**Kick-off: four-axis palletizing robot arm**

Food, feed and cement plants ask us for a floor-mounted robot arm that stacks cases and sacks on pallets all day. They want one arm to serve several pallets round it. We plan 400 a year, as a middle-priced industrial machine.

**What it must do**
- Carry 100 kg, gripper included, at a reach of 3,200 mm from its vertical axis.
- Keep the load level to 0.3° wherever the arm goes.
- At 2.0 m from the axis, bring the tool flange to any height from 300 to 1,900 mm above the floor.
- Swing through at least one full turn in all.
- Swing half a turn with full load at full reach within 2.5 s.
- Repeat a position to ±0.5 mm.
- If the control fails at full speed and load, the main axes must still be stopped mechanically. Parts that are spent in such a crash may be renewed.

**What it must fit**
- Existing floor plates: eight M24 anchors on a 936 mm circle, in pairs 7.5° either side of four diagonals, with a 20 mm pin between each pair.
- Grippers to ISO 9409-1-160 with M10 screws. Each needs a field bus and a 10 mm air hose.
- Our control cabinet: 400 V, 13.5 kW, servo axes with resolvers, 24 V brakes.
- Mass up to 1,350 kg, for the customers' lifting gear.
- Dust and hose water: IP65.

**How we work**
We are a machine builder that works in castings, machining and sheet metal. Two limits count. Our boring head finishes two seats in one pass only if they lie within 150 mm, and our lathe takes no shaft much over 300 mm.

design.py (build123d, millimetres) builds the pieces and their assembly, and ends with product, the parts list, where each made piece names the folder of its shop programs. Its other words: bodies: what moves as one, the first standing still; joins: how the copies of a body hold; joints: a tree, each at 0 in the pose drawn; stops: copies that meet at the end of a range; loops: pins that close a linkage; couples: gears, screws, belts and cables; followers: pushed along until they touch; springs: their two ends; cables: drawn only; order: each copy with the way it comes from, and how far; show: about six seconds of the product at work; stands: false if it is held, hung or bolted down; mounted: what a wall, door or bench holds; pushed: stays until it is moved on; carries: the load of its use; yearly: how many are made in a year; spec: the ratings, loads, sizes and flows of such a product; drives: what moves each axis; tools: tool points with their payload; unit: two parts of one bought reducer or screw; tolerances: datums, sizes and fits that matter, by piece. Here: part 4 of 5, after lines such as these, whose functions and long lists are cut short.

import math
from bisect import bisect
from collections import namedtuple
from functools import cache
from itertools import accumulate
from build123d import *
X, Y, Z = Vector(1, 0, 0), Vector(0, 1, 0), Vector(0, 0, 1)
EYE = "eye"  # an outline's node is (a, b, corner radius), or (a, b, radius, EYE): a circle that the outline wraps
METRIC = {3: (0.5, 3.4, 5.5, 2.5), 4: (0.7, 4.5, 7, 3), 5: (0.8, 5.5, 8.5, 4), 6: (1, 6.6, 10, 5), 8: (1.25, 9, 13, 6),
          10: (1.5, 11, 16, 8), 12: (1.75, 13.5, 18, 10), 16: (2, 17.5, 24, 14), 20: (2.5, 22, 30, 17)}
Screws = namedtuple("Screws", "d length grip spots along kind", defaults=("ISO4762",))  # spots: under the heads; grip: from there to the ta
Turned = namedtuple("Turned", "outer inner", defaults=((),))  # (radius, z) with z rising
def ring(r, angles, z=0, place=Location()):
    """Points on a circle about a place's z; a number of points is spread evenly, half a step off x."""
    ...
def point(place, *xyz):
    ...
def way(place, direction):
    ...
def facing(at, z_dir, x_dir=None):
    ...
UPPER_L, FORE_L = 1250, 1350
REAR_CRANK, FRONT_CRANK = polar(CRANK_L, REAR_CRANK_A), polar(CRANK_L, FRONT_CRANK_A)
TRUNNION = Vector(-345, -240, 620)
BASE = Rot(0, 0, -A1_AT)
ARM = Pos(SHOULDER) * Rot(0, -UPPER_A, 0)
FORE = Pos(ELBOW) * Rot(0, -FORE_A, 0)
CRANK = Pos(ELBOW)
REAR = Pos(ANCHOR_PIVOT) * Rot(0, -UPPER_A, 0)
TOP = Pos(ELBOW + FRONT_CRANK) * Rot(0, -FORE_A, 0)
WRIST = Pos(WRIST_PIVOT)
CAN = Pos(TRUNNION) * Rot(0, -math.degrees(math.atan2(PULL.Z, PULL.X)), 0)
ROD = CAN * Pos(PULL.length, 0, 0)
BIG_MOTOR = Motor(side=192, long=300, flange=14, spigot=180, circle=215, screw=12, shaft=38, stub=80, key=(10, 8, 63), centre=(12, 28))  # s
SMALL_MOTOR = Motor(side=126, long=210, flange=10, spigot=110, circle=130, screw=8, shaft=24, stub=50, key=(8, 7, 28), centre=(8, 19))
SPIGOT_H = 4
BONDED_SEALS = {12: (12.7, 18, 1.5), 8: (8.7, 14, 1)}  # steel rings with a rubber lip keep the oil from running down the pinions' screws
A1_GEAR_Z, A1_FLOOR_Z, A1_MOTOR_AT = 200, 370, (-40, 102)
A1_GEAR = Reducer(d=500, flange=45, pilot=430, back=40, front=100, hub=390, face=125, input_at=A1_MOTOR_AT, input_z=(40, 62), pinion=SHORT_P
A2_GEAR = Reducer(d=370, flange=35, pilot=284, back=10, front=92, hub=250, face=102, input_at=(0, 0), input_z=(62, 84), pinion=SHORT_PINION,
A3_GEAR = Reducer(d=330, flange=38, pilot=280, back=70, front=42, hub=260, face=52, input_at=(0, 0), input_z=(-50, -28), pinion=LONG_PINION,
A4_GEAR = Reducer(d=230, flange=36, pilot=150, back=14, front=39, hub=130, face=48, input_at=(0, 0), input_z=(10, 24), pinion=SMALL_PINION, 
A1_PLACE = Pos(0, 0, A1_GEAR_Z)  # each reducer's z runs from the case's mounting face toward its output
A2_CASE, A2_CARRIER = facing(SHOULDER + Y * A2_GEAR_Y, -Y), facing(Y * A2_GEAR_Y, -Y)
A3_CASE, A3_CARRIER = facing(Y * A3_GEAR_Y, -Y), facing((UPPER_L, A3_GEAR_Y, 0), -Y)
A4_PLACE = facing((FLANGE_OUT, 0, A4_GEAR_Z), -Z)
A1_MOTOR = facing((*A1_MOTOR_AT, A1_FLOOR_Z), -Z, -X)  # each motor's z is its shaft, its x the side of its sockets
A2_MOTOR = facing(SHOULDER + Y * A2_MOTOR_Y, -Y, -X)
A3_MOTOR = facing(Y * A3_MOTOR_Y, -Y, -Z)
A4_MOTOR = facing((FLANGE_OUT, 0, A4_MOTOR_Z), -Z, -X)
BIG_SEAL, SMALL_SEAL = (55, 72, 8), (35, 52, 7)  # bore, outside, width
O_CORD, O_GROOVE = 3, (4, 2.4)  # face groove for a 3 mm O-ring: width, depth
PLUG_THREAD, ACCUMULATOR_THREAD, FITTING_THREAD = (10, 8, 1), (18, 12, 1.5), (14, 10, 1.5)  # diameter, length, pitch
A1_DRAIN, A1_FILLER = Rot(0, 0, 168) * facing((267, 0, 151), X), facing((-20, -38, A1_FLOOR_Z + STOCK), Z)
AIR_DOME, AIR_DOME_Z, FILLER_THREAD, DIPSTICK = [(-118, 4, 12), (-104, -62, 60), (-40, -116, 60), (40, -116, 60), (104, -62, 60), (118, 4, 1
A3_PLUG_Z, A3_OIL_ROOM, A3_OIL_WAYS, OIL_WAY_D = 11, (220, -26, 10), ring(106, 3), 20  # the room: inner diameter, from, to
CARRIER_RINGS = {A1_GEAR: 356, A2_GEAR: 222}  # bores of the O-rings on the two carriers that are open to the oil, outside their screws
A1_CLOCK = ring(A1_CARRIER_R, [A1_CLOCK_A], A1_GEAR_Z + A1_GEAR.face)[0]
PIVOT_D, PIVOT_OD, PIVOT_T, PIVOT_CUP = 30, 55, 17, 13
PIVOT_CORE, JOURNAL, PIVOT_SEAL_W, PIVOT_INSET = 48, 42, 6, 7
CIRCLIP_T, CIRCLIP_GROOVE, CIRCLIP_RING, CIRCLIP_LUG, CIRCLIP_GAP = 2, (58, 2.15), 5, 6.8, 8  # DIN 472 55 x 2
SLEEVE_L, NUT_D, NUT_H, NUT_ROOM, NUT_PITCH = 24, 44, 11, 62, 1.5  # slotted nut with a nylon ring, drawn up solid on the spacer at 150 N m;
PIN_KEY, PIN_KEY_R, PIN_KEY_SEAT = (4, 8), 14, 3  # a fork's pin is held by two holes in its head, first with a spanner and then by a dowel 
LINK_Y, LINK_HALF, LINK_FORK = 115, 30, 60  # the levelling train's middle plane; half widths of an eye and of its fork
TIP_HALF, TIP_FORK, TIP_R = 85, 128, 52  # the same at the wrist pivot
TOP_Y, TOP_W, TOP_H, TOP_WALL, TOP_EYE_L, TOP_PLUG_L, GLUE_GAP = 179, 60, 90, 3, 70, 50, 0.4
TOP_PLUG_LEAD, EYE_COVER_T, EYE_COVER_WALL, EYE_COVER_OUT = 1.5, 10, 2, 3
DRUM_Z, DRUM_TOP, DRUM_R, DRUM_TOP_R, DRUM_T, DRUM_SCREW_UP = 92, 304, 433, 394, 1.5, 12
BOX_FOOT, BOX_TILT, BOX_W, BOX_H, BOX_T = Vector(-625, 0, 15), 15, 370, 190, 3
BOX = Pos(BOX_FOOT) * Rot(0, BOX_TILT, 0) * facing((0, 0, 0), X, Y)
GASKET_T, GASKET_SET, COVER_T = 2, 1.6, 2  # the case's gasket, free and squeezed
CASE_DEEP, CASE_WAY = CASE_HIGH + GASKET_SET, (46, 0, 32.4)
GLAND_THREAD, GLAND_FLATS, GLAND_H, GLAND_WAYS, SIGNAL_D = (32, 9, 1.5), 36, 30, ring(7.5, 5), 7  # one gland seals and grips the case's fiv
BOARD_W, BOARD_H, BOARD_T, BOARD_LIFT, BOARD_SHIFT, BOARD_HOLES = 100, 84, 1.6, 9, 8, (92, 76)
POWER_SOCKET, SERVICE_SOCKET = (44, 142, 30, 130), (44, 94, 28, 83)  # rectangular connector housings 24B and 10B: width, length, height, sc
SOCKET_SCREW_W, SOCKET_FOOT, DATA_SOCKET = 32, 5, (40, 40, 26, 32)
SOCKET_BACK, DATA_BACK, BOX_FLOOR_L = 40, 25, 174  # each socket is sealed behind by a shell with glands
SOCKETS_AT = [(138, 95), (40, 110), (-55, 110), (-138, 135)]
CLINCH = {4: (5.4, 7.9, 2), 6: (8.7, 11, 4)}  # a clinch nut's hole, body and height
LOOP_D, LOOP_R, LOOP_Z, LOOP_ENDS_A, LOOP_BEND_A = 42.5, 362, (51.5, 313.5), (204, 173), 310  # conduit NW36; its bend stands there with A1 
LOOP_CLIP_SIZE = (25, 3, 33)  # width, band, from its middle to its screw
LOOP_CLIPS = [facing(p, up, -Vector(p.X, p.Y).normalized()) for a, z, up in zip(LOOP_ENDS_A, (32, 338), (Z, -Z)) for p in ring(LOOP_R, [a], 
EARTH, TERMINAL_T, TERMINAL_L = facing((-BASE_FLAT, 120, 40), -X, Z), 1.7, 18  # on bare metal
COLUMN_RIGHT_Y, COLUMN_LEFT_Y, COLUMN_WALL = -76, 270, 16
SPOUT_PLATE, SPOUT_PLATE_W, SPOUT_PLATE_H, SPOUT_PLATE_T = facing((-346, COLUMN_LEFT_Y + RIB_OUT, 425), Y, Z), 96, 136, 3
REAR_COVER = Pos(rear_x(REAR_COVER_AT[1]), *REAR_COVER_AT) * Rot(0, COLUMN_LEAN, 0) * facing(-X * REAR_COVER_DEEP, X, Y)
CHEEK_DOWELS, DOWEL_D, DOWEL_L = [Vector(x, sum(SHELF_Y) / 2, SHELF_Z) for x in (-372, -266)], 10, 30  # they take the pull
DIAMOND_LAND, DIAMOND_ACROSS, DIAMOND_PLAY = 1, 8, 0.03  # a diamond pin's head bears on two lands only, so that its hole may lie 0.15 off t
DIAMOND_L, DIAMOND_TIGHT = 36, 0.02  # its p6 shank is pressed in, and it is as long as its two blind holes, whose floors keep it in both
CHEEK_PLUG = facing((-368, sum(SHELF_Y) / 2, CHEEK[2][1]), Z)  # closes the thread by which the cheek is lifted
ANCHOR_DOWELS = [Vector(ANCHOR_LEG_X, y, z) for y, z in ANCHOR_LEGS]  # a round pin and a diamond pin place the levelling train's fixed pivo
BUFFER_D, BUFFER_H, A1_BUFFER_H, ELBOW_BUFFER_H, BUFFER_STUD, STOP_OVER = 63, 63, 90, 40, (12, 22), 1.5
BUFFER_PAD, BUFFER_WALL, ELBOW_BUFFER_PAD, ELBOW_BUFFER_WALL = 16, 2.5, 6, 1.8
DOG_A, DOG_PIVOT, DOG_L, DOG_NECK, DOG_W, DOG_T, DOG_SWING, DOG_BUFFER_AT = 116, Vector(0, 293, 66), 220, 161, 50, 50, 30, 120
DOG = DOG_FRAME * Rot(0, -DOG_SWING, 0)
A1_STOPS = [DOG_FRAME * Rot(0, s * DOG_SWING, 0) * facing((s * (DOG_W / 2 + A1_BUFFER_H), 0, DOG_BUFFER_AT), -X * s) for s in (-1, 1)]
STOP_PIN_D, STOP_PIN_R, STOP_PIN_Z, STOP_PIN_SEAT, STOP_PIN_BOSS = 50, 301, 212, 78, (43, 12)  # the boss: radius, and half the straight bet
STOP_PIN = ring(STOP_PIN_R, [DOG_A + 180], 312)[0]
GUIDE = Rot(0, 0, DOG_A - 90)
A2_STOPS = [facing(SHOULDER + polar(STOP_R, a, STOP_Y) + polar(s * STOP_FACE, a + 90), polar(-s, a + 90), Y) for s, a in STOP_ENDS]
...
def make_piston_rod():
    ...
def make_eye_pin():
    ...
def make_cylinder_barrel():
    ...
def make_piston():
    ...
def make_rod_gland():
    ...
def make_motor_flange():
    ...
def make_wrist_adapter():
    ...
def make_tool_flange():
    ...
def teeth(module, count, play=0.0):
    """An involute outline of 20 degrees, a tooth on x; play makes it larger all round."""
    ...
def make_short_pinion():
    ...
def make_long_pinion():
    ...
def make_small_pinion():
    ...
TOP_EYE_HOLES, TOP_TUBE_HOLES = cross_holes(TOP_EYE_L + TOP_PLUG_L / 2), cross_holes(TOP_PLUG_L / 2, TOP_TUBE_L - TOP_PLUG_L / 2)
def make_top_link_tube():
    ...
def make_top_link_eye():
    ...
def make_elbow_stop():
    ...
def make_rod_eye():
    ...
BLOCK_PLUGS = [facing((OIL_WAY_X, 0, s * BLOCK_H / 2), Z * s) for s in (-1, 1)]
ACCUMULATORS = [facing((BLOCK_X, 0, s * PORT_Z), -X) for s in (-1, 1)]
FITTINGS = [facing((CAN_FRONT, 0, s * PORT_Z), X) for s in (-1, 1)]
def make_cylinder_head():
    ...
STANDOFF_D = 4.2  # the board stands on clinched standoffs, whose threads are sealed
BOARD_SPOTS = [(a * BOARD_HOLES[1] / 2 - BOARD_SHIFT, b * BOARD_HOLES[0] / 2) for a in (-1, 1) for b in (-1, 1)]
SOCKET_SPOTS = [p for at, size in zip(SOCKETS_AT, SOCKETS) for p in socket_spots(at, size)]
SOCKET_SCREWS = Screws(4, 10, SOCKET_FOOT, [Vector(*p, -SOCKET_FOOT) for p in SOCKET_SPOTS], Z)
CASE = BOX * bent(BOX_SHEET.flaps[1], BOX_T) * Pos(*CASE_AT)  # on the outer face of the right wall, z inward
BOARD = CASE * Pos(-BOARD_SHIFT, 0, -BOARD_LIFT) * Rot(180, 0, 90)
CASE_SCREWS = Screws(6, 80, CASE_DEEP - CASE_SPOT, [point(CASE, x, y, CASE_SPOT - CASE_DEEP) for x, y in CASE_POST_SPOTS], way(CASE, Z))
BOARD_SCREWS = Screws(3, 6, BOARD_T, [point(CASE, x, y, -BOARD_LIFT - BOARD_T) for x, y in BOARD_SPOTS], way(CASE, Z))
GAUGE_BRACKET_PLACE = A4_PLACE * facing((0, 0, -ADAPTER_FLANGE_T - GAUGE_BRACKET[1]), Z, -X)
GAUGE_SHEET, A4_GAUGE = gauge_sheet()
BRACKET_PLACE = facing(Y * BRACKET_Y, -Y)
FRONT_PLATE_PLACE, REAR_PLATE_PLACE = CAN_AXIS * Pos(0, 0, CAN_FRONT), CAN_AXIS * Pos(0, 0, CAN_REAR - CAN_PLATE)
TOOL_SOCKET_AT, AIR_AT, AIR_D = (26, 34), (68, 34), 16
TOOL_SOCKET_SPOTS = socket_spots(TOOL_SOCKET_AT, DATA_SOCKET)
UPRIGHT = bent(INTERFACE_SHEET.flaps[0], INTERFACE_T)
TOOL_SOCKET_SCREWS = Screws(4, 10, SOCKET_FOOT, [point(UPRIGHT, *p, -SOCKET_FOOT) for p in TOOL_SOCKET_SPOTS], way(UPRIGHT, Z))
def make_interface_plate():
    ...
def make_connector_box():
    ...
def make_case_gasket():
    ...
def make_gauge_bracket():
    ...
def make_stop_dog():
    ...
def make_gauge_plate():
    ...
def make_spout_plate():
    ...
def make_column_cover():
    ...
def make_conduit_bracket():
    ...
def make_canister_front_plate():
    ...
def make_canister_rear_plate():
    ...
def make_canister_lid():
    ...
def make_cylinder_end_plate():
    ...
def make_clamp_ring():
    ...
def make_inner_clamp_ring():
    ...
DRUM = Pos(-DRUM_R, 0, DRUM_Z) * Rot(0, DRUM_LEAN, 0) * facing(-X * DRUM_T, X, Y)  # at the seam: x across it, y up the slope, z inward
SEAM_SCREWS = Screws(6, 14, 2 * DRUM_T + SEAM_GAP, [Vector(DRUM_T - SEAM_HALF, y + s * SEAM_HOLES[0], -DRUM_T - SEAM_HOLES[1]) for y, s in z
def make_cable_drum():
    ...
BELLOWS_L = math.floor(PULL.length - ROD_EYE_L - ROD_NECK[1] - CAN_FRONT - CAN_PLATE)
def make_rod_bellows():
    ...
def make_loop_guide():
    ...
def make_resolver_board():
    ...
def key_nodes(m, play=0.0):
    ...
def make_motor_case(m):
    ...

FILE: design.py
@cache
def make_motor_stator(m):
    return lathed([(0.25 * m.side, -0.5 * m.long), (0.28 * m.side, -0.5 * m.long), (0.28 * m.side, -0.56 * m.long, 5), (0.38 * m.side, -0.56 * m.long, 5), (0.38 * m.side, -0.5 * m.long), (0.4 * m.side, -0.5 * m.long),
                   (0.4 * m.side, -44), (0.38 * m.side, -44), (0.38 * m.side, -28, 5), (0.28 * m.side, -28, 5), (0.28 * m.side, -44), (0.25 * m.side, -44)])


@cache
def make_motor_brake(m):
    return tube(m.shaft + 8, 0.7 * m.side, -0.74 * m.long, -0.6 * m.long)


@cache
def make_motor_resolver(m):
    return tube(21, 0.4 * m.side, -0.89 * m.long, -0.82 * m.long)


def shaft_thread(m):
    return thread(Z * m.stub, -Z, *m.centre)


@cache
def make_motor_rotor(m):
    with BuildPart() as rotor:
        add(turned(Turned(steps((20, -0.8 * m.long), (m.shaft + 7, -0.5 * m.long), (0.5 * m.side - 2, -44), (m.shaft + 7, SPIGOT_H), (m.shaft, m.stub), start=-0.9 * m.long))))
        add([slab(Plane((0, 0, 0), x_dir=Z, z_dir=X), key_nodes(m), m.shaft / 2 + 3 - m.key[1], m.shaft), room_of(shaft_thread(m))], mode=Mode.SUBTRACT)
    return rotor.part


@cache
def make_key(m):
    return slab(Plane((0, 0, 0), x_dir=Z, z_dir=X), key_nodes(m), m.shaft / 2 + 3 - m.key[1], m.shaft / 2 + 3)


MAIN_BEARING = (9, 5, 14)  # into the carrier, into the case, wide
INPUT_OVER = 14  # the input gear's diameter over its pinion's hub
bearing_levels = lambda g: (8 - g.back, g.front - 8 - MAIN_BEARING[2])

plug_places = lambda g: [facing((0, s * (g.d / 2 - 1), A3_PLUG_Z if g is A3_GEAR else g.flange - 9), Y * s) for s in {A1_GEAR: (), A4_GEAR: (-1,)}.get(g, (-1, 1))]  # to drain, and on a level axis to fill
CASE_HOLES = {A1_GEAR: clear(within(A1_PLACE, A1_CASE_SCREWS), past=0), A2_GEAR: tapped(within(A2_CASE, A2_CASE_SCREWS)),
              A3_GEAR: clear(within(A3_CASE, A3_CASE_SCREWS), past=0), A4_GEAR: tapped(within(A4_PLACE, A4_RING))}
through_carrier = lambda screws: [*sunk(screws, 24), *clear(screws)]
CARRIER_HOLES = {A1_GEAR: [*through_carrier(within(A1_PLACE, A1_CARRIER_SCREWS)), *dowelled([A1_CLOCK - Z * A1_GEAR_Z], -Z)], A2_GEAR: through_carrier(within(A2_CARRIER, A2_CARRIER_SCREWS)),
                 A3_GEAR: each([within(A3_CARRIER, s) for s in (A3_INNER_SCREWS, A3_OUTER_SCREWS)], tapped), A4_GEAR: [*tapped(within(A4_PLACE, A4_CARRIER_SCREWS)), *dowelled([TOOL_CLOCK], -Z)]}
case_holes = lambda g: [*CASE_HOLES[g], *(port(p, PLUG_THREAD) for p in plug_places(g))]


def make_reducer_case(g):
    bore, pilot = g.hub / 2 + 0.5, g.pilot / 2 - 0.05
    with BuildPart() as case:
        add(lathed([(bore, -g.back), (pilot - 1, -g.back), (pilot, 1 - g.back), (pilot, 0), (g.d / 2, 0), (g.d / 2, g.flange, 1.5), (pilot, g.flange), (pilot, g.front, 1.5), (bore, g.front)]))
        add([tube(g.hub, g.hub + 2 * MAIN_BEARING[1], z, z + MAIN_BEARING[2]) for z in bearing_levels(g)], mode=Mode.SUBTRACT)
        add(tube(g.pilot + 3, g.pilot + 3 + 2 * O_GROOVE[0], 0, O_GROOVE[1]), mode=Mode.SUBTRACT)
        for p in plug_places(g):
            inward = way(p, -Z) + Z * (0.12 * (g is A4_GEAR))  # the wrist's drain comes from just over its output seal
            add([rod(p.position, way(p, Z), 16, 3), rod(point(p, 0, 0, -8), inward.normalized(), 5, (g.d - g.hub) / 2 - 7)], mode=Mode.SUBTRACT)
    return machined(case.part, case_holes(g))


def make_reducer_carrier(g):  # with its crankshafts and lobed discs as one solid
    hub, (z0, z1), at = g.pinion.hub, g.input_z, Pos(*g.input_at)
    above = g is A1_GEAR  # its motor stands on the output side
    with BuildPart() as carrier:
        add(turned(Turned(steps((g.hub - 0.1, g.face), start=2 - g.back))))
        add([tube(g.hub - 2 * MAIN_BEARING[0], g.hub + 2, z - 0.03, z + MAIN_BEARING[2] + 0.03) for z in bearing_levels(g)], mode=Mode.SUBTRACT)
        add([rod(at.position + Z * (z0 - 0.1), Z, hub + INPUT_OVER + 0.1, z1 - z0 + 0.2), rod(at.position + Z * (z0 - 16 if above else z1 + 16), Z if above else -Z, hub + 6, 200)], mode=Mode.SUBTRACT)
        if g is A1_GEAR:
            add(rod((A1_FILLER.position.X, A1_FILLER.position.Y, -g.back), Z, OIL_WAY_D, g.back + g.face), mode=Mode.SUBTRACT)
        if g is A3_GEAR:
            bore, start, end = A3_OIL_ROOM
            add([tube(bore, g.hub + 2, start, end), *(rod(p - Z * g.back, Z, OIL_WAY_D, g.back) for p in A3_OIL_WAYS)], mode=Mode.SUBTRACT)
        if g in CARRIER_RINGS:
            add(tube(CARRIER_RINGS[g] - 1, CARRIER_RINGS[g] - 1 + 2 * O_GROOVE[0], g.face - O_GROOVE[1], g.face), mode=Mode.SUBTRACT)
    return machined(carrier.part, CARRIER_HOLES[g])


def make_reducer_bearing(g):
    return lathed(box_nodes(g.hub / 2 - MAIN_BEARING[0] + 0.03, 0, g.hub / 2 + MAIN_BEARING[1], MAIN_BEARING[2], 1))


def make_reducer_input(g):
    p = g.pinion
    return rod(Z * p.teeth_from, Z, p.hub + INPUT_OVER, p.long - p.teeth_from) - plan(teeth(p.module, p.teeth, 0.3), p.teeth_from - 1, p.long + 1)


@cache
def make_screw(kind, d, length):
    _, _, head, socket = METRIC[d]
    shank = [(0, -length), (d / 2 - 0.6, -length), (d / 2, 0.6 - length)]
    if kind == "ROD":
        return lathed([*shank, (d / 2, 0), (0, 0)])
    top, crown = {"ISO4762": (d, [(d / 2, 0), (head / 2, 0), (head / 2, 0.9 * d), (head / 2 - 0.09 * d, d)]), "ISO10642": (0, [(d / 2, -0.62 * d), (1.12 * d, 0)]),
                  "ISO7380": (0.55 * d, [(d / 2, 0), (0.875 * d, 0), (0.875 * d, 0.1 * d), (0.7 * d, 0.36 * d), (0.38 * d, 0.55 * d)])}[kind]
    with BuildPart() as screw:
        add(lathed([*shank, *crown, (0, top)]))
        with BuildSketch(Plane.XY.offset(top)):
            RegularPolygon(socket / 2 if kind == "ISO4762" else 0.3 * d, 6, major_radius=False)
        extrude(amount=-0.55 * d if kind == "ISO4762" else -0.35 * d, mode=Mode.SUBTRACT)
    return screw.part


def make_nut(d, flats, high, collar=0):
    """ISO 4032, or ISO 7040 with the collar that holds its nylon ring."""
    with BuildPart() as nut:
        with BuildSketch():
            RegularPolygon(flats / 2, 6, major_radius=False)
            Circle(d / 2, mode=Mode.SUBTRACT)
        extrude(amount=high)
        if collar:
            add(tube(d, flats - 0.8, high, high + collar))
    return nut.part


def make_clinch_nut(d):
    shank, body, high = CLINCH[d]
    return lathed([(d / 2, -0.9), (shank / 2, -0.9), (shank / 2, 0), (body / 2, 0), (body / 2, high), (d / 2, high)])


def make_cable_gland():
    with BuildPart() as gland:
        with BuildSketch():
            RegularPolygon(GLAND_FLATS / 2, 6, major_radius=False)
        extrude(amount=GLAND_H - 8)
        add(stud_part(GLAND_THREAD, [(GLAND_FLATS / 2 - 1, 0), (GLAND_FLATS / 2 - 1, GLAND_H, 4), (0, GLAND_H)]))
        add([rod(p - Z * GLAND_THREAD[1], Z, SIGNAL_D, GLAND_THREAD[1] + GLAND_H) for p in GLAND_WAYS], mode=Mode.SUBTRACT)
    return gland.part


def make_loop_clip():
    wide, band, reach = LOOP_CLIP_SIZE
    with BuildPart() as clip:
        add([tube(LOOP_D, LOOP_D + 2 * band, -wide / 2, wide / 2, facing(Z * (LOOP_D / 2 + band), Y)), plan(box_nodes(0, -wide / 2, reach + 11, wide / 2, 3), 0, band)])
        add(rod(X * reach, Z, METRIC[8][1], band), mode=Mode.SUBTRACT)
    return clip.part


def make_earth_terminal():
    with BuildPart() as terminal:
        add([plan([(0, 0, 5, EYE), (TERMINAL_L - 7, -2.4, 0), (TERMINAL_L - 7, 2.4, 0)], 0, TERMINAL_T), rod((TERMINAL_L - 8, 0, 2.8), X, 5.5, 8)])
        add([rod((0, 0, 0), Z, 6.4, TERMINAL_T), rod((TERMINAL_L - 6, 0, 2.8), X, 3.8, 6)], mode=Mode.SUBTRACT)
    return terminal.part


def make_dowel(d=DOWEL_D, long=DOWEL_L):
    return turned(Turned(steps((d, long), ends=(d / 10, d / 10))))


def make_diamond_pin():
    """A dowel whose upper half is relieved to a diamond, with its lands on x."""
    r, land, tip = DOWEL_D / 2, DIAMOND_LAND / 2, DIAMOND_ACROSS / 2
    with BuildSketch() as head:
        Polygon((r, -land), (r, land), (0, tip), (-r, land), (-r, -land), (0, -tip))
        Circle(r - DIAMOND_PLAY / 2, mode=Mode.INTERSECT)
    with BuildPart() as pin:
        add(make_dowel(DOWEL_D + DIAMOND_TIGHT, DIAMOND_L))
        with BuildSketch(Plane.XY.offset(DIAMOND_L / 2)):
            Circle(DOWEL_D)
            add(head.sketch, mode=Mode.SUBTRACT)
        extrude(amount=DIAMOND_L / 2, mode=Mode.SUBTRACT)
    return pin.part


def make_lock_nut():
    with BuildPart() as nut:
        add(lathed([(PIVOT_D / 2, 0), (19, 0), (NUT_D / 2, 1), (NUT_D / 2, NUT_H - 3), (19, NUT_H - 3), (19, NUT_H, 1), (PIVOT_D / 2, NUT_H)]))
        with PolarLocations(NUT_D / 2, 4):
            Box(4, 5, 3 * NUT_H, mode=Mode.SUBTRACT)
    return nut.part


def make_circlip():
    r = CIRCLIP_GROOVE[0] / 2
    with BuildPart() as circlip:
        with BuildSketch():
            Circle(r)
            with Locations((0, -0.2 * CIRCLIP_RING)):
                Circle(r - 0.8 * CIRCLIP_RING, mode=Mode.SUBTRACT)
            with Locations((0, -r)):
                Rectangle(CIRCLIP_GAP + 11, 2 * CIRCLIP_LUG)
                Rectangle(CIRCLIP_GAP, r, mode=Mode.SUBTRACT)
            Circle(r, mode=Mode.INTERSECT)
            with Locations((0, 4.5 - r)), GridLocations(CIRCLIP_GAP + 5.5, 0, 2, 1):
                Circle(1.25, mode=Mode.SUBTRACT)
        extrude(amount=CIRCLIP_T)
    return circlip.part


def make_taper_cup():
    return lathed([(22.1, 0), (PIVOT_OD / 2, 0, 1), (PIVOT_OD / 2, PIVOT_CUP), (25.8, PIVOT_CUP)])


def make_taper_cone():  # the inner ring with its rollers and cage as one band
    return lathed([(PIVOT_D / 2, 0), (17.5, 0), (17.5, 1.5), (22.5, 1.5), (25.75, PIVOT_CUP), (22, PIVOT_CUP + 1), (22, PIVOT_T), (PIVOT_D / 2, PIVOT_T, 1)])


def slim_ring(bore, od):
    with BuildPart() as piece:
        add(lathed(box_nodes(bore / 2, 0, od / 2, SLIM_W, 0.5)))
        with Locations((0, 0, SLIM_W / 2)):
            Torus((SLIM_D + SLIM_OD) / 4, 2.42, mode=Mode.SUBTRACT)
    return piece.part


def make_crank_bearing_outer():
    return slim_ring(SLIM_OD - 7, SLIM_OD)


def make_crank_bearing_inner():
    return slim_ring(SLIM_D, SLIM_D + 7)


def make_crank_bearing_balls():  # the row of balls in their cage, as one ring, and no seals
    with BuildPart() as balls:
        with Locations((0, 0, SLIM_W / 2)):
            Torus((SLIM_D + SLIM_OD) / 4, 2.38)
    return balls.part


def make_plain_bearing_outer():
    return tube(BALL_D, BALL_OD, -BALL_RING_W / 2, BALL_RING_W / 2) - Solid.make_sphere(BALL_SPHERE / 2 + 0.04)


def make_plain_bearing_inner():
    return tube(BALL_D, BALL_OD, -BALL_W / 2, BALL_W / 2) & Solid.make_sphere(BALL_SPHERE / 2)


def make_lip_seal(bore, od, wide):
    r, big = bore / 2, od / 2
    return lathed([(r, 0), (big, 0), (big, wide), (big - 1.5, wide), (big - 1.5, 1.5), (r + 1.5, 1.5), (r + 1.5, wide - 1), (r, wide - 1)])


def make_washer(bore, od, thick):
    return tube(bore, od, 0, thick)


def make_end_cover(d, wide):
    return lathed([(0, 0), (d / 2, 0), (d / 2, wide, 1), (0, wide)])


def make_eye_cover():
    return make_end_cover(NUT_ROOM, EYE_COVER_T) - rod((0, 0, 0), Z, NUT_ROOM - 2 * EYE_COVER_WALL, EYE_COVER_T - EYE_COVER_WALL)


def make_o_ring(bore):
    return Solid.make_torus((bore + O_CORD) / 2, O_CORD / 2)


def stud_part(size, nodes):
    """A fitting that stands on z = 0 with its thread below."""
    return lathed([(0, -size[1]), (size[0] / 2, -size[1]), (size[0] / 2, 0), *nodes])


def make_oil_plug():
    return stud_part(PLUG_THREAD, [(7, 0), (7, 3, 0.5), (0, 3)]) - plan([(p.X, p.Y, 0) for p in ring(2.9, 6)], -2, 4)


def make_taper_plug():
    return lathed(box_nodes(0, -PLUG_THREAD[1], PLUG_THREAD[0] / 2, 0)) - plan([(p.X, p.Y, 0) for p in ring(2.9, 6)], -4, 1)


def make_breather():
    return stud_part(BREATHER_THREAD, [(9, 0), (9, 8), (6, 8), (6, 20), (7, 20), (7, 26), (3, 34), (0, 34)])


def make_oil_breather():
    return stud_part(FILLER_THREAD, [(11, 0), (11, 8), (8, 8), (8, 14), (13, 14), (13, 26, 4), (0, 26)]) + rod((0, 0, 0), -Z, *DIPSTICK)


def make_accumulator():
    return stud_part(ACCUMULATOR_THREAD, [(17, 0), (17, 12), (ACCUMULATOR_D / 2, 12, 34), (ACCUMULATOR_D / 2, ACCUMULATOR_L - 14, 34), (14, ACCUMULATOR_L - 14), (14, ACCUMULATOR_L, 2), (0, ACCUMULATOR_L)])


def make_pressure_gauge():
    return stud_part(FITTING_THREAD, [(10, 0), (10, 5), (20, 5, 2), (20, 24, 1), (18, 24), (18, 22), (0, 22)])


def make_filling_valve():
    return stud_part(FITTING_THREAD, [(11, 0), (11, 9), (7, 9), (7, 13), (10, 13), (10, 28, 2), (0, 28)])


def make_gauge_cartridge(reach):  # its sprung pin is drawn at rest, in one with its sleeve and cap
    d, long = GAUGE_THREAD
    sleeve = [(2, 4 - reach), (4.8, 4 - reach), (4.8, -long)] if reach > long + 4 else [(2, -long)]
    return lathed([(0, -reach), (2, 2.5 - reach), *sleeve, (d / 2, -long), (d / 2, 0), (GAUGE_D / 2, 0), (GAUGE_D / 2, 10), (6, 10), (6, 16), (8, 16), (8, GAUGE_H, 4), (0, GAUGE_H)])


def make_crash_buffer(high, pad=BUFFER_PAD, wall=BUFFER_WALL):
    """A tube on a plate, under a pad."""
    r = BUFFER_D / 2
    return stud_part(BUFFER_STUD, [(r, 0), (r, 6), (r - 5, 6), (r - 5, high - pad), (r, high - pad), (r, high, 3), (0, high)]) - rod(Z * 6, Z, 2 * (r - 5 - wall), high - 6 - pad)


def make_air_coupling():
    """A bulkhead coupling that stands out toward -z."""
    return lathed([(4, -34), (10, -34, 2), (10, -6), (12, -6), (12, 0), (AIR_D / 2, 0), (AIR_D / 2, 20, 1), (4, 20)])


def make_coupling_nut():
    return plan([(p.X, p.Y, 1) for p in ring(12.7, 6)], 0, 5) - rod((0, 0, 0), Z, AIR_D, 5)


def make_bellows_clip():
    return tube(ROD_D - PRESS + 2 * BELLOWS_T, ROD_D + 2 * (BELLOWS_T + CLIP_T), BELLOWS_COLLAR - CLIP_W, BELLOWS_COLLAR)


def make_conduit_holder():
    with BuildPart() as holder:
        add(across([(-HOLDER_OD / 2, 0, 0), (HOLDER_OD / 2, 0, 0), (0, HOLDER_LIFT, HOLDER_OD / 2, EYE)], -HOLDER_W / 2, HOLDER_W / 2, edge=(2, 2)))
        add(plan(box_nodes(-HOLDER_W / 2, -HOLDER_SPAN - 12, HOLDER_W / 2, HOLDER_SPAN + 12, 10), 0, HOLDER_FOOT))
        add([rod((-HOLDER_W, 0, HOLDER_LIFT), X, CONDUIT_D + 2, 2 * HOLDER_W), *(rod((0, s * HOLDER_SPAN, 0), Z, METRIC[8][1], HOLDER_FOOT) for s in (-1, 1))], mode=Mode.SUBTRACT)
    return holder.part


def make_conduit_spout():
    with BuildPart() as spout:
        add([plan([(-SPOUT_SPAN, 0, 11, EYE), (0, -1, SPOUT_OD / 2, EYE), (SPOUT_SPAN, 0, 11, EYE), (0, 1, SPOUT_OD / 2, EYE)], 0, SPOUT_FOOT), rod((0, 0, 0), Z, SPOUT_OD - 1, SPOUT_H, 3)])
        add([rod((0, 0, 0), Z, CONDUIT_D + 2, SPOUT_H), *(rod((s * SPOUT_SPAN, 0, 0), Z, METRIC[8][1], SPOUT_FOOT) for s in (-1, 1))], mode=Mode.SUBTRACT)
    return spout.part


def make_socket(size):
    """A panel connector; it stands out of the panel toward -z, and its sealed back shell passes through it."""
    wide, long, high, span = size
    with BuildPart() as socket:
        add(plan(box_nodes(-wide / 2, -long / 2, wide / 2, long / 2, 4), -SOCKET_FOOT, 0))
        if size is DATA_SOCKET:
            add([tube(20, 26, -high, -SOCKET_FOOT), rod((0, 0, 0), Z, 23, DATA_BACK, 3)])
        else:
            add(plan(box_nodes(-17, 10 - span / 2, 17, span / 2 - 10, 4), 0, SOCKET_BACK, edge=(0, 3)))
            add(plan(box_nodes(-wide / 2 + 1, 6 - span / 2, wide / 2 - 1, span / 2 - 6, 4), -high, -SOCKET_FOOT))
            add([rod((s * wide / 2, 14 - span / 2, 8 - high), Y, 7, span - 28) for s in (-1, 1)])
            add(plan(box_nodes(-16, 11 - span / 2, 16, span / 2 - 11, 2), -high, 8 - high), mode=Mode.SUBTRACT)
        add([rod((a * SOCKET_SCREW_W / 2, b * span / 2, 0), -Z, METRIC[4][1], SOCKET_FOOT) for a in (-1, 1) for b in (-1, 1)], mode=Mode.SUBTRACT)
    return socket.part


# ======== Where every copy stands: piece name, then (body, place) ========

HERE = Location()
along_y = lambda y, s=1: facing(Y * y, Y * s)
Axle = namedtuple("Axle", "gear motor_body motor case_body case carrier_body carrier rotor")
AXLES = {"A1": Axle(A1_GEAR, "column", A1_MOTOR, "base", BASE * A1_PLACE, "column", A1_PLACE, "A1 rotor"),
         "A2": Axle(A2_GEAR, "column", A2_MOTOR, "column", A2_CASE, "upper arm", ARM * A2_CARRIER, "A2 rotor"),
         "A3": Axle(A3_GEAR, "forearm", FORE * A3_MOTOR, "forearm", FORE * A3_CASE, "upper arm", ARM * A3_CARRIER, "A3 rotor"),
         "A4": Axle(A4_GEAR, "wrist", WRIST * A4_MOTOR, "wrist", WRIST * A4_PLACE, "flange", WRIST * A4_PLACE, "A4 rotor")}
BIG_AXLES, SMALL_AXLE = [AXLES[a] for a in ("A1", "A2", "A3")], AXLES["A4"]
# The forked pivots: the eye's body, the fork's body, the middle, the eye's half width
FORKS = [("column", "rear link", REAR * along_y(LINK_Y), LINK_HALF), ("bell crank", "rear link", REAR * Pos(UPPER_L, 0, 0) * along_y(LINK_Y), LINK_HALF), ("forearm", "wrist", WRIST * along_y(0), TIP_HALF)]
STUBS = [("bell crank", CRANK * Pos(FRONT_CRANK)), ("wrist", WRIST * Pos(FRONT_CRANK))]
FLIP = Rot(180, 0, 0)
TAPERS = [*((eye, fork, at * turn * Pos(0, 0, half - PIVOT_INSET - PIVOT_T)) for eye, fork, at, half in FORKS for turn in (FLIP, HERE)),
          *(("top link", body, at * place) for body, at in STUBS for place in (along_y(TOP_SEAT + PIVOT_T, -1), along_y(TOP_NUT - PIVOT_T)))]
TRUNNIONS = [CAN * along_y(0, s) for s in (1, -1)]
PLAINS = [*(("column", "canister", at * Pos(0, 0, TRUNNION.Y * -1 + COLUMN_RIGHT_Y + BALL_RING_W / 2)) for at in TRUNNIONS), ("rod", "upper arm", ROD * along_y(0))]
CAN_Z, ROD_Z = (lambda x: CAN * CAN_AXIS * Pos(0, 0, x)), (lambda x: ROD * CAN_AXIS * Pos(0, 0, x))
PISTON_X, GLAND_X = ROD_END + PISTON_SEAT - PISTON_L, CAN_FRONT - GLAND_L
on = lambda body, *places: [(body, place) for place in places]
under = lambda body, frame, screws: on(body, *(frame * facing(p, screws.along) for p in screws.spots))

PLACES = {
    "Base": on("base", BASE), "Cable drum": on("base", BASE * DRUM), "Connector box": on("base", BASE * BOX), "Board case": on("base", BASE * CASE * Pos(0, 0, -CASE_DEEP)),
    "Resolver board": on("base", BASE * BOARD), "Board standoff": on("base", *(BASE * CASE * Pos(x, y, BOX_T) * FLIP for x, y in BOARD_SPOTS)),
    "Case gasket": on("base", BASE * CASE * Pos(0, 0, -(GASKET_T + GASKET_SET) / 2)), "Post nut": on("base", *(BASE * CASE * Pos(*p, BOX_T) for p in CASE_POST_SPOTS)),
    "Socket nut": [*on("base", *(BASE * BOX * Pos(*p, BOX_T) for p in SOCKET_SPOTS)), *on("wrist", *(WRIST * INTERFACE * UPRIGHT * Pos(*p, INTERFACE_T) for p in TOOL_SOCKET_SPOTS))],
    "Cable gland": on("base", BASE * CASE * Pos(*CASE_WAY[:2], BOX_T)), "Gland nut": on("base", BASE * CASE * Pos(*CASE_WAY[:2]) * Rot(180, 0, 90)),
    "Earth terminal": on("base", BASE * EARTH), "Loop clip": [("base", BASE * LOOP_CLIPS[0]), ("column", LOOP_CLIPS[1])], "Loop guide": on("base", BASE * GUIDE),
    "Stop dog": on("dog", BASE * DOG * facing(Y * (DOG_T / 2), -Y)), "Dog pin": on("base", BASE * DOG_PIN_AT), "Stop pin": on("column", Pos(STOP_PIN.X, STOP_PIN.Y, STOP_PIN_Z)),
    "Long zero post": on("base", BASE * A1_ZERO), "Zero post": [("column", A2_ZERO), ("forearm", FORE * A3_ZERO)],
    "Taper plug": [("base", BASE * A1_DRAIN), ("wrist", WRIST * A4_PLACE * A4_FILLER)], "Oil breather": on("column", A1_FILLER), "Breather": on("forearm", FORE * BREATHER),
    "Seam washer": on("base", *(BASE * DRUM * facing(p + X * DRUM_T, X) for p in SEAM_SCREWS.spots)), "Seam nut": on("base", *(BASE * DRUM * facing(p + X * SEAM_SCREWS.grip, X) for p in SEAM_SCREWS.spots)),
    "Motor socket": on("base", BASE * BOX * Pos(*SOCKETS_AT[0])), "Service socket": on("base", *(BASE * BOX * Pos(*at) for at in SOCKETS_AT[1:3])),
    "Resolver socket": on("base", BASE * BOX * Pos(*SOCKETS_AT[3])), "Data socket": on("wrist", WRIST * INTERFACE * UPRIGHT * Pos(*TOOL_SOCKET_AT)), "Interface plate": on("wrist", WRIST * INTERFACE),
    "Air coupling": on("wrist", WRIST * INTERFACE * UPRIGHT * Pos(*AIR_AT)), "Coupling nut": on("wrist", WRIST * INTERFACE * UPRIGHT * Pos(*AIR_AT, INTERFACE_T)),
    "Column": on("column", HERE), "Link anchor": on("column", HERE), "Counterbalance cheek": on("column", HERE), "Column cover": on("column", REAR_COVER),
    "Cheek dowel": on("column", *(Pos(p - Z * (DOWEL_L / 2)) for p in CHEEK_DOWELS)), "Anchor dowel": on("column", Pos(ANCHOR_DOWELS[0] - Z * (DOWEL_L / 2))),
    "Anchor diamond pin": on("column", Pos(ANCHOR_DOWELS[1] - Z * (DIAMOND_L / 2))),
    "Flange dowel": on("flange", WRIST * A4_PLACE * Pos(TOOL_CLOCK - Z * (DOWEL_L / 2))), "Carrier dowel": on("column", facing(A1_CLOCK + Z * (DIAMOND_L / 2), -Z, Z.cross(A1_CLOCK).normalized())),
    "Spout plate": on("column", SPOUT_PLATE), "Gauge plate": on("upper arm", ARM * GAUGE_PLATE),

    "Hard washer": [*under("column", HERE, ANCHOR_SCREWS), *under("upper arm", ARM, A3_INNER_SCREWS), *under("rod", ROD, PISTON_SCREWS)], "Small hard washer": under("upper arm", ARM, A3_OUTER_SCREWS),
    "Lift washer": on("column", *(facing(p, s.along) for s in LIFT_BOLTS for p in s.spots)), "Stop buffer": on("column", *A2_STOPS), "Dog buffer": on("base", *(BASE * p for p in A1_STOPS)),
    "Elbow buffer": [("forearm", FORE * SHUT_BUFFER), ("upper arm", ARM * OPEN_BUFFER)],
    "Upper arm": on("upper arm", ARM), "Eye pin": on("upper arm", ARM * facing(EYE_PIN_SCREWS.spots[0], Y)),
    "Forearm": on("forearm", FORE), "Motor flange": on("forearm", FORE * A3_MOTOR), "Conduit bracket": on("forearm", FORE * BRACKET_PLACE), "Elbow stop": on("forearm", FORE * STOP_BAR_PLACE),
    "Arm core plug": on("upper arm", *(ARM * p * FLIP for p in ARM_CORE_HOLES)), "Forearm core plug": on("forearm", *(FORE * p * FLIP for p in FORE_CORE_HOLES)),
    "Bell crank": on("bell crank", CRANK), "Clamp ring": on("bell crank", CRANK * CLAMP_RING), "Motor flange O-ring": on("forearm", FORE * along_y(FORE_PAD_Y - O_GROOVE[1] / 2)),
    "Crank bearing outer ring": on("bell crank", CRANK * along_y(SLIM_Y)), "Crank bearing balls": on("bell crank", CRANK * along_y(SLIM_Y)),
    "Crank bearing inner ring": on("forearm", CRANK * along_y(SLIM_Y)), "Inner clamp ring": on("forearm", FORE * INNER_RING),
    "Rear link": on("rear link", REAR), "Top link tube": on("top link", TOP * Pos(TOP_EYE_L, TOP_Y, 0)), "Top link eye": on("top link", TOP * Pos(0, TOP_Y, 0), TOP * Pos(FORE_L, TOP_Y, 0) * Rot(0, 180, 0)),
    "Wrist housing": on("wrist", WRIST), "Wrist adapter": on("wrist", WRIST * A4_PLACE), "Tool flange": on("flange", WRIST * A4_PLACE),
    "Adapter O-ring": on("wrist", WRIST * A4_PLACE * Pos(0, 0, ADAPTER_TOP - O_GROOVE[1] / 2)), "Piston O-ring": on("rod", ROD_Z(ROD_END + ROD_RING_AT + O_GROOVE[0] / 2)),
    "Cross pin": on("top link", *(TOP * Pos(TOP_EYE_L, TOP_Y, 0) * facing(h.at, h.along) for h in TOP_TUBE_HOLES)), "Rod wiper": on("canister", CAN_Z(GLAND_X + GLAND_L + GLAND_NOSE_L - WIPER[1])),
    "Link pin": [(fork, at) for _, fork, at, _ in FORKS[:2]], "Wrist pin": [FORKS[2][1:3]], "Top link pin": [(body, at * along_y(STUB_Y)) for body, at in STUBS],
    "Pin sleeve": [(fork, at * Pos(0, 0, half - PIVOT_INSET)) for _, fork, at, half in FORKS],
    "Lock nut": [*((fork, at * Pos(0, 0, half - PIVOT_INSET + SLEEVE_L)) for _, fork, at, half in FORKS), *((body, at * along_y(TOP_NUT)) for body, at in STUBS)],
    "Pivot bearing cup": [(eye, at) for eye, _, at in TAPERS], "Pivot bearing cone": [(pin, at) for _, pin, at in TAPERS],
    "Pivot seal": [(eye, at * Pos(0, 0, PIVOT_T + PIVOT_INSET) * FLIP) for eye, _, at in (*TAPERS[:7], TAPERS[8])],
    "Circlip": [(eye, at * Pos(0, 0, -CIRCLIP_T)) for eye, _, at in (*TAPERS[:4], *TAPERS[7::2])], "Cone shim": [(pin, at * Pos(0, 0, -CIRCLIP_T)) for _, pin, at in TAPERS[7::2]],
    "Link spacer": [(pin, at * FLIP) for _, pin, at in TAPERS[:4:2]], "Wrist spacer": [(TAPERS[4][1], TAPERS[4][2] * FLIP)],
    "Cap dowel": [(body, frame * cap * Pos(CAP_KEY_HOLES[0].at + Z * (PIN_KEY_SEAT - PIN_KEY[1]))) for body, frame, caps in (("rear link", REAR, LINK_CAPS), ("wrist", WRIST, WRIST_CAPS)) for cap in caps[::2]],
    "Eye cover": on("top link", *(at * along_y(TOP_Y + TOP_W / 2 + EYE_COVER_OUT - EYE_COVER_T) for _, at in STUBS)),
    "Pivot cap": [*on("rear link", *(REAR * p for p in LINK_CAPS)), *on("wrist", *(WRIST * p for p in WRIST_CAPS))],
    "Canister": on("canister", CAN), "Canister front plate": on("canister", CAN * FRONT_PLATE_PLACE), "Canister rear plate": on("canister", CAN * REAR_PLATE_PLACE),
    "Canister lid": on("canister", CAN_Z(CAN_REAR - CAN_PLATE - CAN_LID_T)), "Cylinder head": on("canister", CAN), "Cylinder barrel": on("canister", CAN_Z(BARREL_END)),
    "Cylinder end plate": on("canister", CAN_Z(BARREL_END - END_PLATE_T)), "Rod gland": on("canister", CAN_Z(GLAND_X)), "Rod seal": on("canister", CAN_Z(GLAND_X) * FLIP),
    "Barrel O-ring": on("canister", CAN_Z(BLOCK_X + BARREL_SEAT - BARREL_STEP[1] / 2)), "Accumulator": on("canister", *(CAN * p for p in ACCUMULATORS)),
    "Filling valve": on("canister", CAN * FITTINGS[0]), "Pressure gauge": on("canister", CAN * FITTINGS[1]), "Rod bellows": on("rod", CAN_Z(CAN_FRONT + CAN_PLATE)),
    "Bellows clip": on("rod", CAN_Z(CAN_FRONT + CAN_PLATE + BELLOWS_L) * FLIP),
    "Tie nut": on("canister", *(CAN * facing((BARREL_END - END_PLATE_T, p.Y, p.Z), -X) for p in TIE_RODS.spots)),
    "Trunnion pin": on("canister", *(at * Pos(0, 0, CAN_HALF - TRUNNION_SEAT) for at in TRUNNIONS)), "Trunnion cap": on("column", facing(CHEEK_OUT + Y * TRUNNION_CAP[1], -Y)),
    "Trunnion shim": on("canister", *(at * Pos(0, 0, CAN_HALF) for at in TRUNNIONS)),
    "Plain bearing outer ring": [(body, at) for body, _, at in PLAINS], "Plain bearing inner ring": [(body, at) for _, body, at in PLAINS],
    "Piston rod": on("rod", ROD_Z(ROD_END)), "Rod eye": on("rod", ROD), "Piston": on("rod", ROD_Z(PISTON_X)), "Piston seal": on("rod", ROD_Z(PISTON_X + PISTON_SEAL[1])),
    "Short pinion": [(a.rotor, a.motor) for a in BIG_AXLES[:2]], "Long pinion": [(a.rotor, a.motor) for a in BIG_AXLES[2:]], "Small pinion": [(SMALL_AXLE.rotor, SMALL_AXLE.motor)],
    "Oil plug": [*((a.case_body, a.case * p) for a in AXLES.values() for p in plug_places(a.gear)), *on("canister", *(CAN * p for p in BLOCK_PLUGS)), ("column", CHEEK_PLUG)],
    "Gauge cartridge": [("column", A1_GAUGE), ("upper arm", ARM * A2_GAUGE), ("upper arm", ARM * A3_GAUGE)],
    "Gauge bracket": on("wrist", WRIST * GAUGE_BRACKET_PLACE), "Short gauge cartridge": on("wrist", WRIST * GAUGE_BRACKET_PLACE * A4_GAUGE),
    "Conduit holder": [*on("column", *COLUMN_HOLDERS), *on("upper arm", *(ARM * p for p in ARM_HOLDERS)), *on("forearm", *(FORE * p for p in FORE_HOLDERS)), *on("wrist", *(WRIST * p for p in WRIST_HOLDERS))],
    "Conduit spout": [*on("column", *COLUMN_SPOUTS), *on("forearm", *(FORE * p for p in FORE_SPOUTS))],
}
for size, axles in (("Main", BIG_AXLES), ("Wrist", [SMALL_AXLE])):
    PLACES |= {f"{size} motor {part}": [(a.motor_body, a.motor) for a in axles] for part in ("case", "stator", "brake", "resolver")}
    PLACES |= {f"{size} motor {part}": [(a.rotor, a.motor) for a in axles] for part in ("rotor", "key")}
    PLACES[f"{size} sealing ring"] = [(a.rotor, a.motor * Pos(0, 0, a.gear.pinion.long)) for a in axles]
    PLACES[f"{size} input seal"] = [(a.motor_body, a.motor * Pos(0, 0, a.gear.pinion.seal_at)) for a in axles]
for axis, a in AXLES.items():
    PLACES |= {f"{axis} reducer case": [(a.case_body, a.case)], f"{axis} reducer carrier": [(a.carrier_body, a.carrier)], f"{axis} reducer input": [(a.rotor, a.motor)],
               f"{axis} main bearing": on(a.case_body, *(a.case * Pos(0, 0, z) for z in bearing_levels(a.gear))), f"{axis} O-ring": [(a.case_body, a.case * Pos(0, 0, O_GROOVE[1] / 2))]}
    if a.gear in CARRIER_RINGS:
        PLACES[f"{axis} carrier O-ring"] = [(a.carrier_body, a.carrier * Pos(0, 0, a.gear.face - O_GROOVE[1] / 2))]


def pinion_screw(a):
    p, d = a.gear.pinion, a.gear.pinion.motor.centre[0]
    return a.rotor, a.motor, Screws(d, p.screw, 0, [Z * (p.long + BONDED_SEALS[d][2])], -Z)


sets = lambda body, frame, *screws: [(body, frame, s) for s in screws]
FIXINGS = {
    "A1 case screw": sets("base", BASE, A1_CASE_SCREWS), "Drum screw": sets("base", BASE, *DRUM_SCREWS), "Box screw": sets("base", BASE, BOX_SCREWS),
    "Seam screw": sets("base", BASE * DRUM, SEAM_SCREWS), "Earth screw": sets("base", BASE, EARTH_SCREWS),
    "Socket screw": [("base", BASE * BOX, SOCKET_SCREWS), ("wrist", WRIST * INTERFACE, TOOL_SOCKET_SCREWS)], "Interface screw": sets("wrist", WRIST, INTERFACE_SCREWS),
    "Loop clip screw": [("base", BASE, LOOP_CLIP_SCREWS[0]), ("column", HERE, LOOP_CLIP_SCREWS[1])], "Guide screw": sets("base", BASE, GUIDE_SCREWS),
    "Spout plate screw": sets("column", HERE, SPOUT_PLATE_SCREWS), "Gauge plate screw": sets("upper arm", ARM, GAUGE_PLATE_SCREWS), "Inner ring screw": sets("forearm", FORE, INNER_RING_SCREWS),
    "Case screw": sets("base", BASE, CASE_SCREWS), "Board screw": sets("base", BASE, BOARD_SCREWS),
    "A1 carrier screw": sets("column", HERE, A1_CARRIER_SCREWS), "A2 case screw": sets("column", HERE, A2_CASE_SCREWS), "A2 carrier screw": sets("upper arm", ARM, A2_CARRIER_SCREWS),
    "Main motor screw": [*sets("column", HERE, A1_MOTOR_SCREWS, A2_MOTOR_SCREWS), ("forearm", FORE, A3_MOTOR_SCREWS)], "Wrist motor screw": sets("wrist", WRIST, A4_MOTOR_SCREWS),
    "Anchor screw": sets("column", HERE, ANCHOR_SCREWS), "Cheek screw": sets("column", HERE, CHEEK_SCREWS),
    "Lift bolt": sets("column", HERE, *LIFT_BOLTS), "Cover screw": sets("column", HERE, REAR_COVER_SCREWS), "Eye pin screw": sets("upper arm", ARM, EYE_PIN_SCREWS),
    "A3 case screw": sets("forearm", FORE, A3_CASE_SCREWS), "A3 inner screw": sets("upper arm", ARM, A3_INNER_SCREWS), "A3 outer screw": sets("upper arm", ARM, A3_OUTER_SCREWS),
    "Motor flange screw": sets("forearm", FORE, MOTOR_FLANGE_SCREWS), "Clamp ring screw": sets("bell crank", CRANK, CLAMP_RING_SCREWS), "Bracket screw": sets("forearm", FORE, BRACKET_SCREWS),
    "Stop screw": sets("forearm", FORE, STOP_BAR_SCREWS), "A4 case screw": sets("wrist", WRIST, A4_CASE_SCREWS), "A4 carrier screw": sets("flange", WRIST, A4_CARRIER_SCREWS), "Adapter screw": sets("wrist", WRIST, ADAPTER_SCREWS),
    "Gauge bracket screw": sets("wrist", WRIST, GAUGE_BRACKET_SCREWS), "Trunnion screw": sets("canister", CAN, *TRUNNION_SCREWS),
    "Short pinion screw": [pinion_screw(a) for a in BIG_AXLES[:2]], "Long pinion screw": [pinion_screw(BIG_AXLES[2])], "Small pinion screw": [pinion_screw(SMALL_AXLE)],
    "Cap screw": [*sets("rear link", REAR, *LINK_CAP_SCREWS), *sets("wrist", WRIST, *WRIST_CAP_SCREWS)],
    "Canister screw": sets("canister", CAN, *CAN_SCREWS), "Lid screw": sets("canister", CAN, LID_SCREWS), "Cylinder head screw": sets("canister", CAN, BLOCK_SCREWS),
    "Tie rod": sets("canister", CAN, TIE_RODS), "Piston screw": sets("rod", ROD, PISTON_SCREWS), "Rod stud": sets("rod", ROD, Screws(20, STUD_L, 0, [X * (STUD_L / 2 - ROD_EYE_L)], -X, "ROD")),
    "Holder screw": [*sets("column", HERE, *COLUMN_HOLDER_SCREWS), *sets("upper arm", ARM, *ARM_HOLDER_SCREWS), *sets("forearm", FORE, *FORE_HOLDER_SCREWS), *sets("wrist", WRIST, *WRIST_HOLDER_SCREWS)],
    "Column spout screw": sets("column", HERE, *COLUMN_SPOUT_SCREWS), "Bracket spout screw": sets("forearm", FORE, *FORE_SPOUT_SCREWS),
}
PLACES |= {name: [(body, frame * facing(p, -s.along)) for body, frame, s in group for p in s.spots] for name, group in FIXINGS.items()}


def placed(name, piece=None):
    """Every copy of a piece in its place; a screw is drawn from its entry."""
    if piece is None:
        s = FIXINGS[name][0][2]
        piece = make_screw(s.kind, s.d, s.length)
    return [place * piece for _, place in PLACES[name]]


if __name__ == "__main__":
    assembly = Compound(children=[
        *placed("Base", make_base()),  # Base
        *placed("Cable drum", make_cable_drum()),  # Cable drum
        *placed("Connector box", make_connector_box()),  # Connector box
        *placed("Board case", make_board_case()),  # Board case
        *placed("Resolver board", make_resolver_board()),  # Resolver board
        *placed("Column", make_column()),  # Column
        *placed("Link anchor", make_link_anchor()),  # Link anchor
        *placed("Counterbalance cheek", make_counterbalance_cheek()),  # Counterbalance cheek
        *placed("Column cover", make_column_cover()),  # Column cover
        *placed("Upper arm", make_upper_arm()),  # Upper arm
        *placed("Eye pin", make_eye_pin()),  # Eye pin
        *placed("Forearm", make_forearm()),  # Forearm
        *placed("Motor flange", make_motor_flange()),  # Motor flange
        *placed("Conduit bracket", make_conduit_bracket()),  # Conduit bracket
        *placed("Elbow stop", make_elbow_stop()),  # Elbow stop
        *placed("Bell crank", make_bell_crank()),  # Bell crank
        *placed("Clamp ring", make_clamp_ring()),  # Clamp ring
        *placed("Rear link", make_rear_link()),  # Rear link
        *placed("Top link tube", make_top_link_tube()),  # Top link tube
        *placed("Top link eye", make_top_link_eye()),  # Top link eye
        *placed("Wrist housing", make_wrist_housing()),  # Wrist housing
        *placed("Interface plate", make_interface_plate()),  # Interface plate
        *placed("Wrist adapter", make_wrist_adapter()),  # Wrist adapter
        *placed("Tool flange", make_tool_flange()),  # Tool flange
        *placed("Link pin", make_link_pin()),  # Link pin
        *placed("Wrist pin", make_wrist_pin()),  # Wrist pin
        *placed("Top link pin", make_top_link_pin()),  # Top link pin
        *placed("Pin sleeve", make_pin_sleeve()),  # Pin sleeve
        *placed("Pivot cap", make_pivot_cap()),  # Pivot cap
        *placed("Canister", make_canister()),  # Canister
        *placed("Canister front plate", make_canister_front_plate()),  # Canister front plate
        *placed("Canister rear plate", make_canister_rear_plate()),  # Canister rear plate
        *placed("Canister lid", make_canister_lid()),  # Canister lid
        *placed("Cylinder head", make_cylinder_head()),  # Cylinder head
        *placed("Cylinder barrel", make_cylinder_barrel()),  # Cylinder barrel
        *placed("Cylinder end plate", make_cylinder_end_plate()),  # Cylinder end plate
        *placed("Rod gland", make_rod_gland()),  # Rod gland
        *placed("Rod bellows", make_rod_bellows()),  # Rod bellows
        *placed("Trunnion pin", make_trunnion_pin()),  # Trunnion pin
        *placed("Piston rod", make_piston_rod()),  # Piston rod
        *placed("Rod eye", make_rod_eye()),  # Rod eye
        *placed("Piston", make_piston()),  # Piston
        *placed("Short pinion", make_short_pinion()),  # Short pinion
        *placed("Long pinion", make_long_pinion()),  # Long pinion
        *placed("Small pinion", make_small_pinion()),  # Small pinion
        *placed("Case gasket", make_case_gasket()),  # Case gasket
        *placed("Stop dog", make_stop_dog()),  # Stop dog
        *placed("Stop pin", make_stop_pin()),  # Stop pin
        *placed("Zero post", make_zero_post()),  # Zero post
        *placed("Long zero post", make_long_zero_post()),  # Long zero post
        *placed("Gauge bracket", make_gauge_bracket()),  # Gauge bracket
        *placed("Inner clamp ring", make_inner_clamp_ring()),  # Inner clamp ring
        *placed("Link spacer", make_link_spacer()),  # Link spacer
        *placed("Wrist spacer", make_wrist_spacer()),  # Wrist spacer
        *placed("Loop guide", make_loop_guide()),  # Loop guide
        *placed("Spout plate", make_spout_plate()),  # Spout plate
        *placed("Gauge plate", make_gauge_plate()),  # Gauge plate
        *placed("Main motor case", make_motor_case(BIG_MOTOR)),  # Main motor case
        *placed("Main motor stator", make_motor_stator(BIG_MOTOR)),  # Main motor stator
        *placed("Main motor brake", make_motor_brake(BIG_MOTOR)),  # Main motor brake
        *placed("Main motor resolver", make_motor_resolver(BIG_MOTOR)),  # Main motor resolver
        *placed("Main motor rotor", make_motor_rotor(BIG_MOTOR)),  # Main motor rotor
        *placed("Main motor key", make_key(BIG_MOTOR)),  # Main motor key

        *placed("Main input seal", make_lip_seal(*BIG_SEAL)),  # Main input seal
        *placed("Wrist motor case", make_motor_case(SMALL_MOTOR)),  # Wrist motor case
        *placed("Wrist motor stator", make_motor_stator(SMALL_MOTOR)),  # Wrist motor stator
        *placed("Wrist motor brake", make_motor_brake(SMALL_MOTOR)),  # Wrist motor brake
        *placed("Wrist motor resolver", make_motor_resolver(SMALL_MOTOR)),  # Wrist motor resolver
        *placed("Wrist motor rotor", make_motor_rotor(SMALL_MOTOR)),  # Wrist motor rotor
        *placed("Wrist motor key", make_key(SMALL_MOTOR)),  # Wrist motor key
        *placed("Wrist input seal", make_lip_seal(*SMALL_SEAL)),  # Wrist input seal
        *placed("A1 reducer case", make_reducer_case(A1_GEAR)),  # A1 reducer case
        *placed("A1 reducer carrier", make_reducer_carrier(A1_GEAR)),  # A1 reducer carrier
        *placed("A1 reducer input", make_reducer_input(A1_GEAR)),  # A1 reducer input
        *placed("A1 main bearing", make_reducer_bearing(A1_GEAR)),  # A1 main bearing
        *placed("A1 O-ring", make_o_ring(A1_GEAR.pilot + 4)),  # A1 O-ring
        *placed("A2 reducer case", make_reducer_case(A2_GEAR)),  # A2 reducer case
        *placed("A2 reducer carrier", make_reducer_carrier(A2_GEAR)),  # A2 reducer carrier
        *placed("A2 reducer input", make_reducer_input(A2_GEAR)),  # A2 reducer input
        *placed("A2 main bearing", make_reducer_bearing(A2_GEAR)),  # A2 main bearing
        *placed("A2 O-ring", make_o_ring(A2_GEAR.pilot + 4)),  # A2 O-ring
        *placed("A3 reducer case", make_reducer_case(A3_GEAR)),  # A3 reducer case
        *placed("A3 reducer carrier", make_reducer_carrier(A3_GEAR)),  # A3 reducer carrier
        *placed("A3 reducer input", make_reducer_input(A3_GEAR)),  # A3 reducer input
        *placed("A3 main bearing", make_reducer_bearing(A3_GEAR)),  # A3 main bearing
        *placed("A3 O-ring", make_o_ring(A3_GEAR.pilot + 4)),  # A3 O-ring
        *placed("A4 reducer case", make_reducer_case(A4_GEAR)),  # A4 reducer case
        *placed("A4 reducer carrier", make_reducer_carrier(A4_GEAR)),  # A4 reducer carrier
        *placed("A4 reducer input", make_reducer_input(A4_GEAR)),  # A4 reducer input
        *placed("A4 main bearing", make_reducer_bearing(A4_GEAR)),  # A4 main bearing
        *placed("A4 O-ring", make_o_ring(A4_GEAR.pilot + 4)),  # A4 O-ring
        *placed("Crank bearing outer ring", make_crank_bearing_outer()),  # Crank bearing outer ring
        *placed("Crank bearing balls", make_crank_bearing_balls()),  # Crank bearing balls
        *placed("Crank bearing inner ring", make_crank_bearing_inner()),  # Crank bearing inner ring
        *placed("Motor flange O-ring", make_o_ring(FORE_PILOT[0])),  # Motor flange O-ring
        *placed("Adapter O-ring", make_o_ring(ADAPTER_PILOT[0])),  # Adapter O-ring
        *placed("A1 carrier O-ring", make_o_ring(CARRIER_RINGS[A1_GEAR])),  # A1 carrier O-ring
        *placed("A2 carrier O-ring", make_o_ring(CARRIER_RINGS[A2_GEAR])),  # A2 carrier O-ring
        *placed("Main sealing ring", make_washer(*BONDED_SEALS[12])),  # Main sealing ring
        *placed("Wrist sealing ring", make_washer(*BONDED_SEALS[8])),  # Wrist sealing ring
        *placed("Piston O-ring", make_o_ring(27)),  # Piston O-ring
        *placed("Rod wiper", make_lip_seal(ROD_D, *WIPER)),  # Rod wiper
        *placed("Hard washer", make_washer(*HARD_WASHER[16])),  # Hard washer
        *placed("Small hard washer", make_washer(*HARD_WASHER[12])),  # Small hard washer
        *placed("Pivot bearing cup", make_taper_cup()),  # Pivot bearing cup
        *placed("Pivot bearing cone", make_taper_cone()),  # Pivot bearing cone
        *placed("Pivot seal", make_lip_seal(JOURNAL, PIVOT_OD, PIVOT_SEAL_W)),  # Pivot seal
        *placed("Lock nut", make_lock_nut()),  # Lock nut
        *placed("Circlip", make_circlip()),  # Circlip
        *placed("Cone shim", make_washer(PIVOT_D + 0.1, JOURNAL, CIRCLIP_T)),  # Cone shim
        *placed("Trunnion shim", make_washer(*SHIM)),  # Trunnion shim
        *placed("Eye cover", make_eye_cover()),  # Eye cover
        *placed("Plain bearing outer ring", make_plain_bearing_outer()),  # Plain bearing outer ring
        *placed("Plain bearing inner ring", make_plain_bearing_inner()),  # Plain bearing inner ring
        *placed("Trunnion cap", make_end_cover(*TRUNNION_CAP)),  # Trunnion cap
        *placed("Rod seal", make_lip_seal(ROD_D - SQUEEZE, GLAND_D + SQUEEZE, ROD_SEAL_W)),  # Rod seal
        *placed("Piston seal", make_lip_seal(PISTON_SEAL[0] - SQUEEZE, CYLINDER_BORE + SQUEEZE, PISTON_SEAL[2])),  # Piston seal
        *placed("Barrel O-ring", make_o_ring(65)),  # Barrel O-ring
        *placed("Accumulator", make_accumulator()),  # Accumulator
        *placed("Filling valve", make_filling_valve()),  # Filling valve
        *placed("Pressure gauge", make_pressure_gauge()),  # Pressure gauge
        *placed("Tie nut", make_nut(8, 13, 6.8)),  # Tie nut
        *placed("Oil plug", make_oil_plug()),  # Oil plug
        *placed("Taper plug", make_taper_plug()),  # Taper plug
        *placed("Breather", make_breather()),  # Breather
        *placed("Oil breather", make_oil_breather()),  # Oil breather
        *placed("Gauge cartridge", make_gauge_cartridge(GAUGE_REACH)),  # Gauge cartridge
        *placed("Short gauge cartridge", make_gauge_cartridge(SHORT_GAUGE_REACH)),  # Short gauge cartridge
        *placed("Stop buffer", make_crash_buffer(BUFFER_H)),  # Stop buffer
        *placed("Dog buffer", make_crash_buffer(A1_BUFFER_H)),  # Dog buffer
        *placed("Elbow buffer", make_crash_buffer(ELBOW_BUFFER_H, ELBOW_BUFFER_PAD, ELBOW_BUFFER_WALL)),  # Elbow buffer
        *placed("Arm core plug", make_end_cover(CORE_HOLE_D, CORE_PLUG_T)),  # Arm core plug
        *placed("Forearm core plug", make_end_cover(FORE_CORE_D, CORE_PLUG_T)),  # Forearm core plug
        *placed("Bellows clip", make_bellows_clip()),  # Bellows clip
        *placed("Air coupling", make_air_coupling()),  # Air coupling
        *placed("Coupling nut", make_coupling_nut()),  # Coupling nut
        *placed("Lift washer", tube(21, 37, 0, WASHER_T)),  # Lift washer
        *placed("Conduit holder", make_conduit_holder()),  # Conduit holder
        *placed("Conduit spout", make_conduit_spout()),  # Conduit spout
        *placed("Motor socket", make_socket(POWER_SOCKET)),  # Motor socket
        *placed("Service socket", make_socket(SERVICE_SOCKET)),  # Service socket
        *placed("Resolver socket", make_socket(DATA_SOCKET)),  # Resolver socket
        *placed("Data socket", make_socket(DATA_SOCKET)),  # Data socket
        *placed("Board standoff", tube(3, STANDOFF_D, 0, BOX_T + BOARD_LIFT)),  # Board standoff
        *placed("Post nut", make_clinch_nut(6)),  # Post nut
        *placed("Socket nut", make_clinch_nut(4)),  # Socket nut
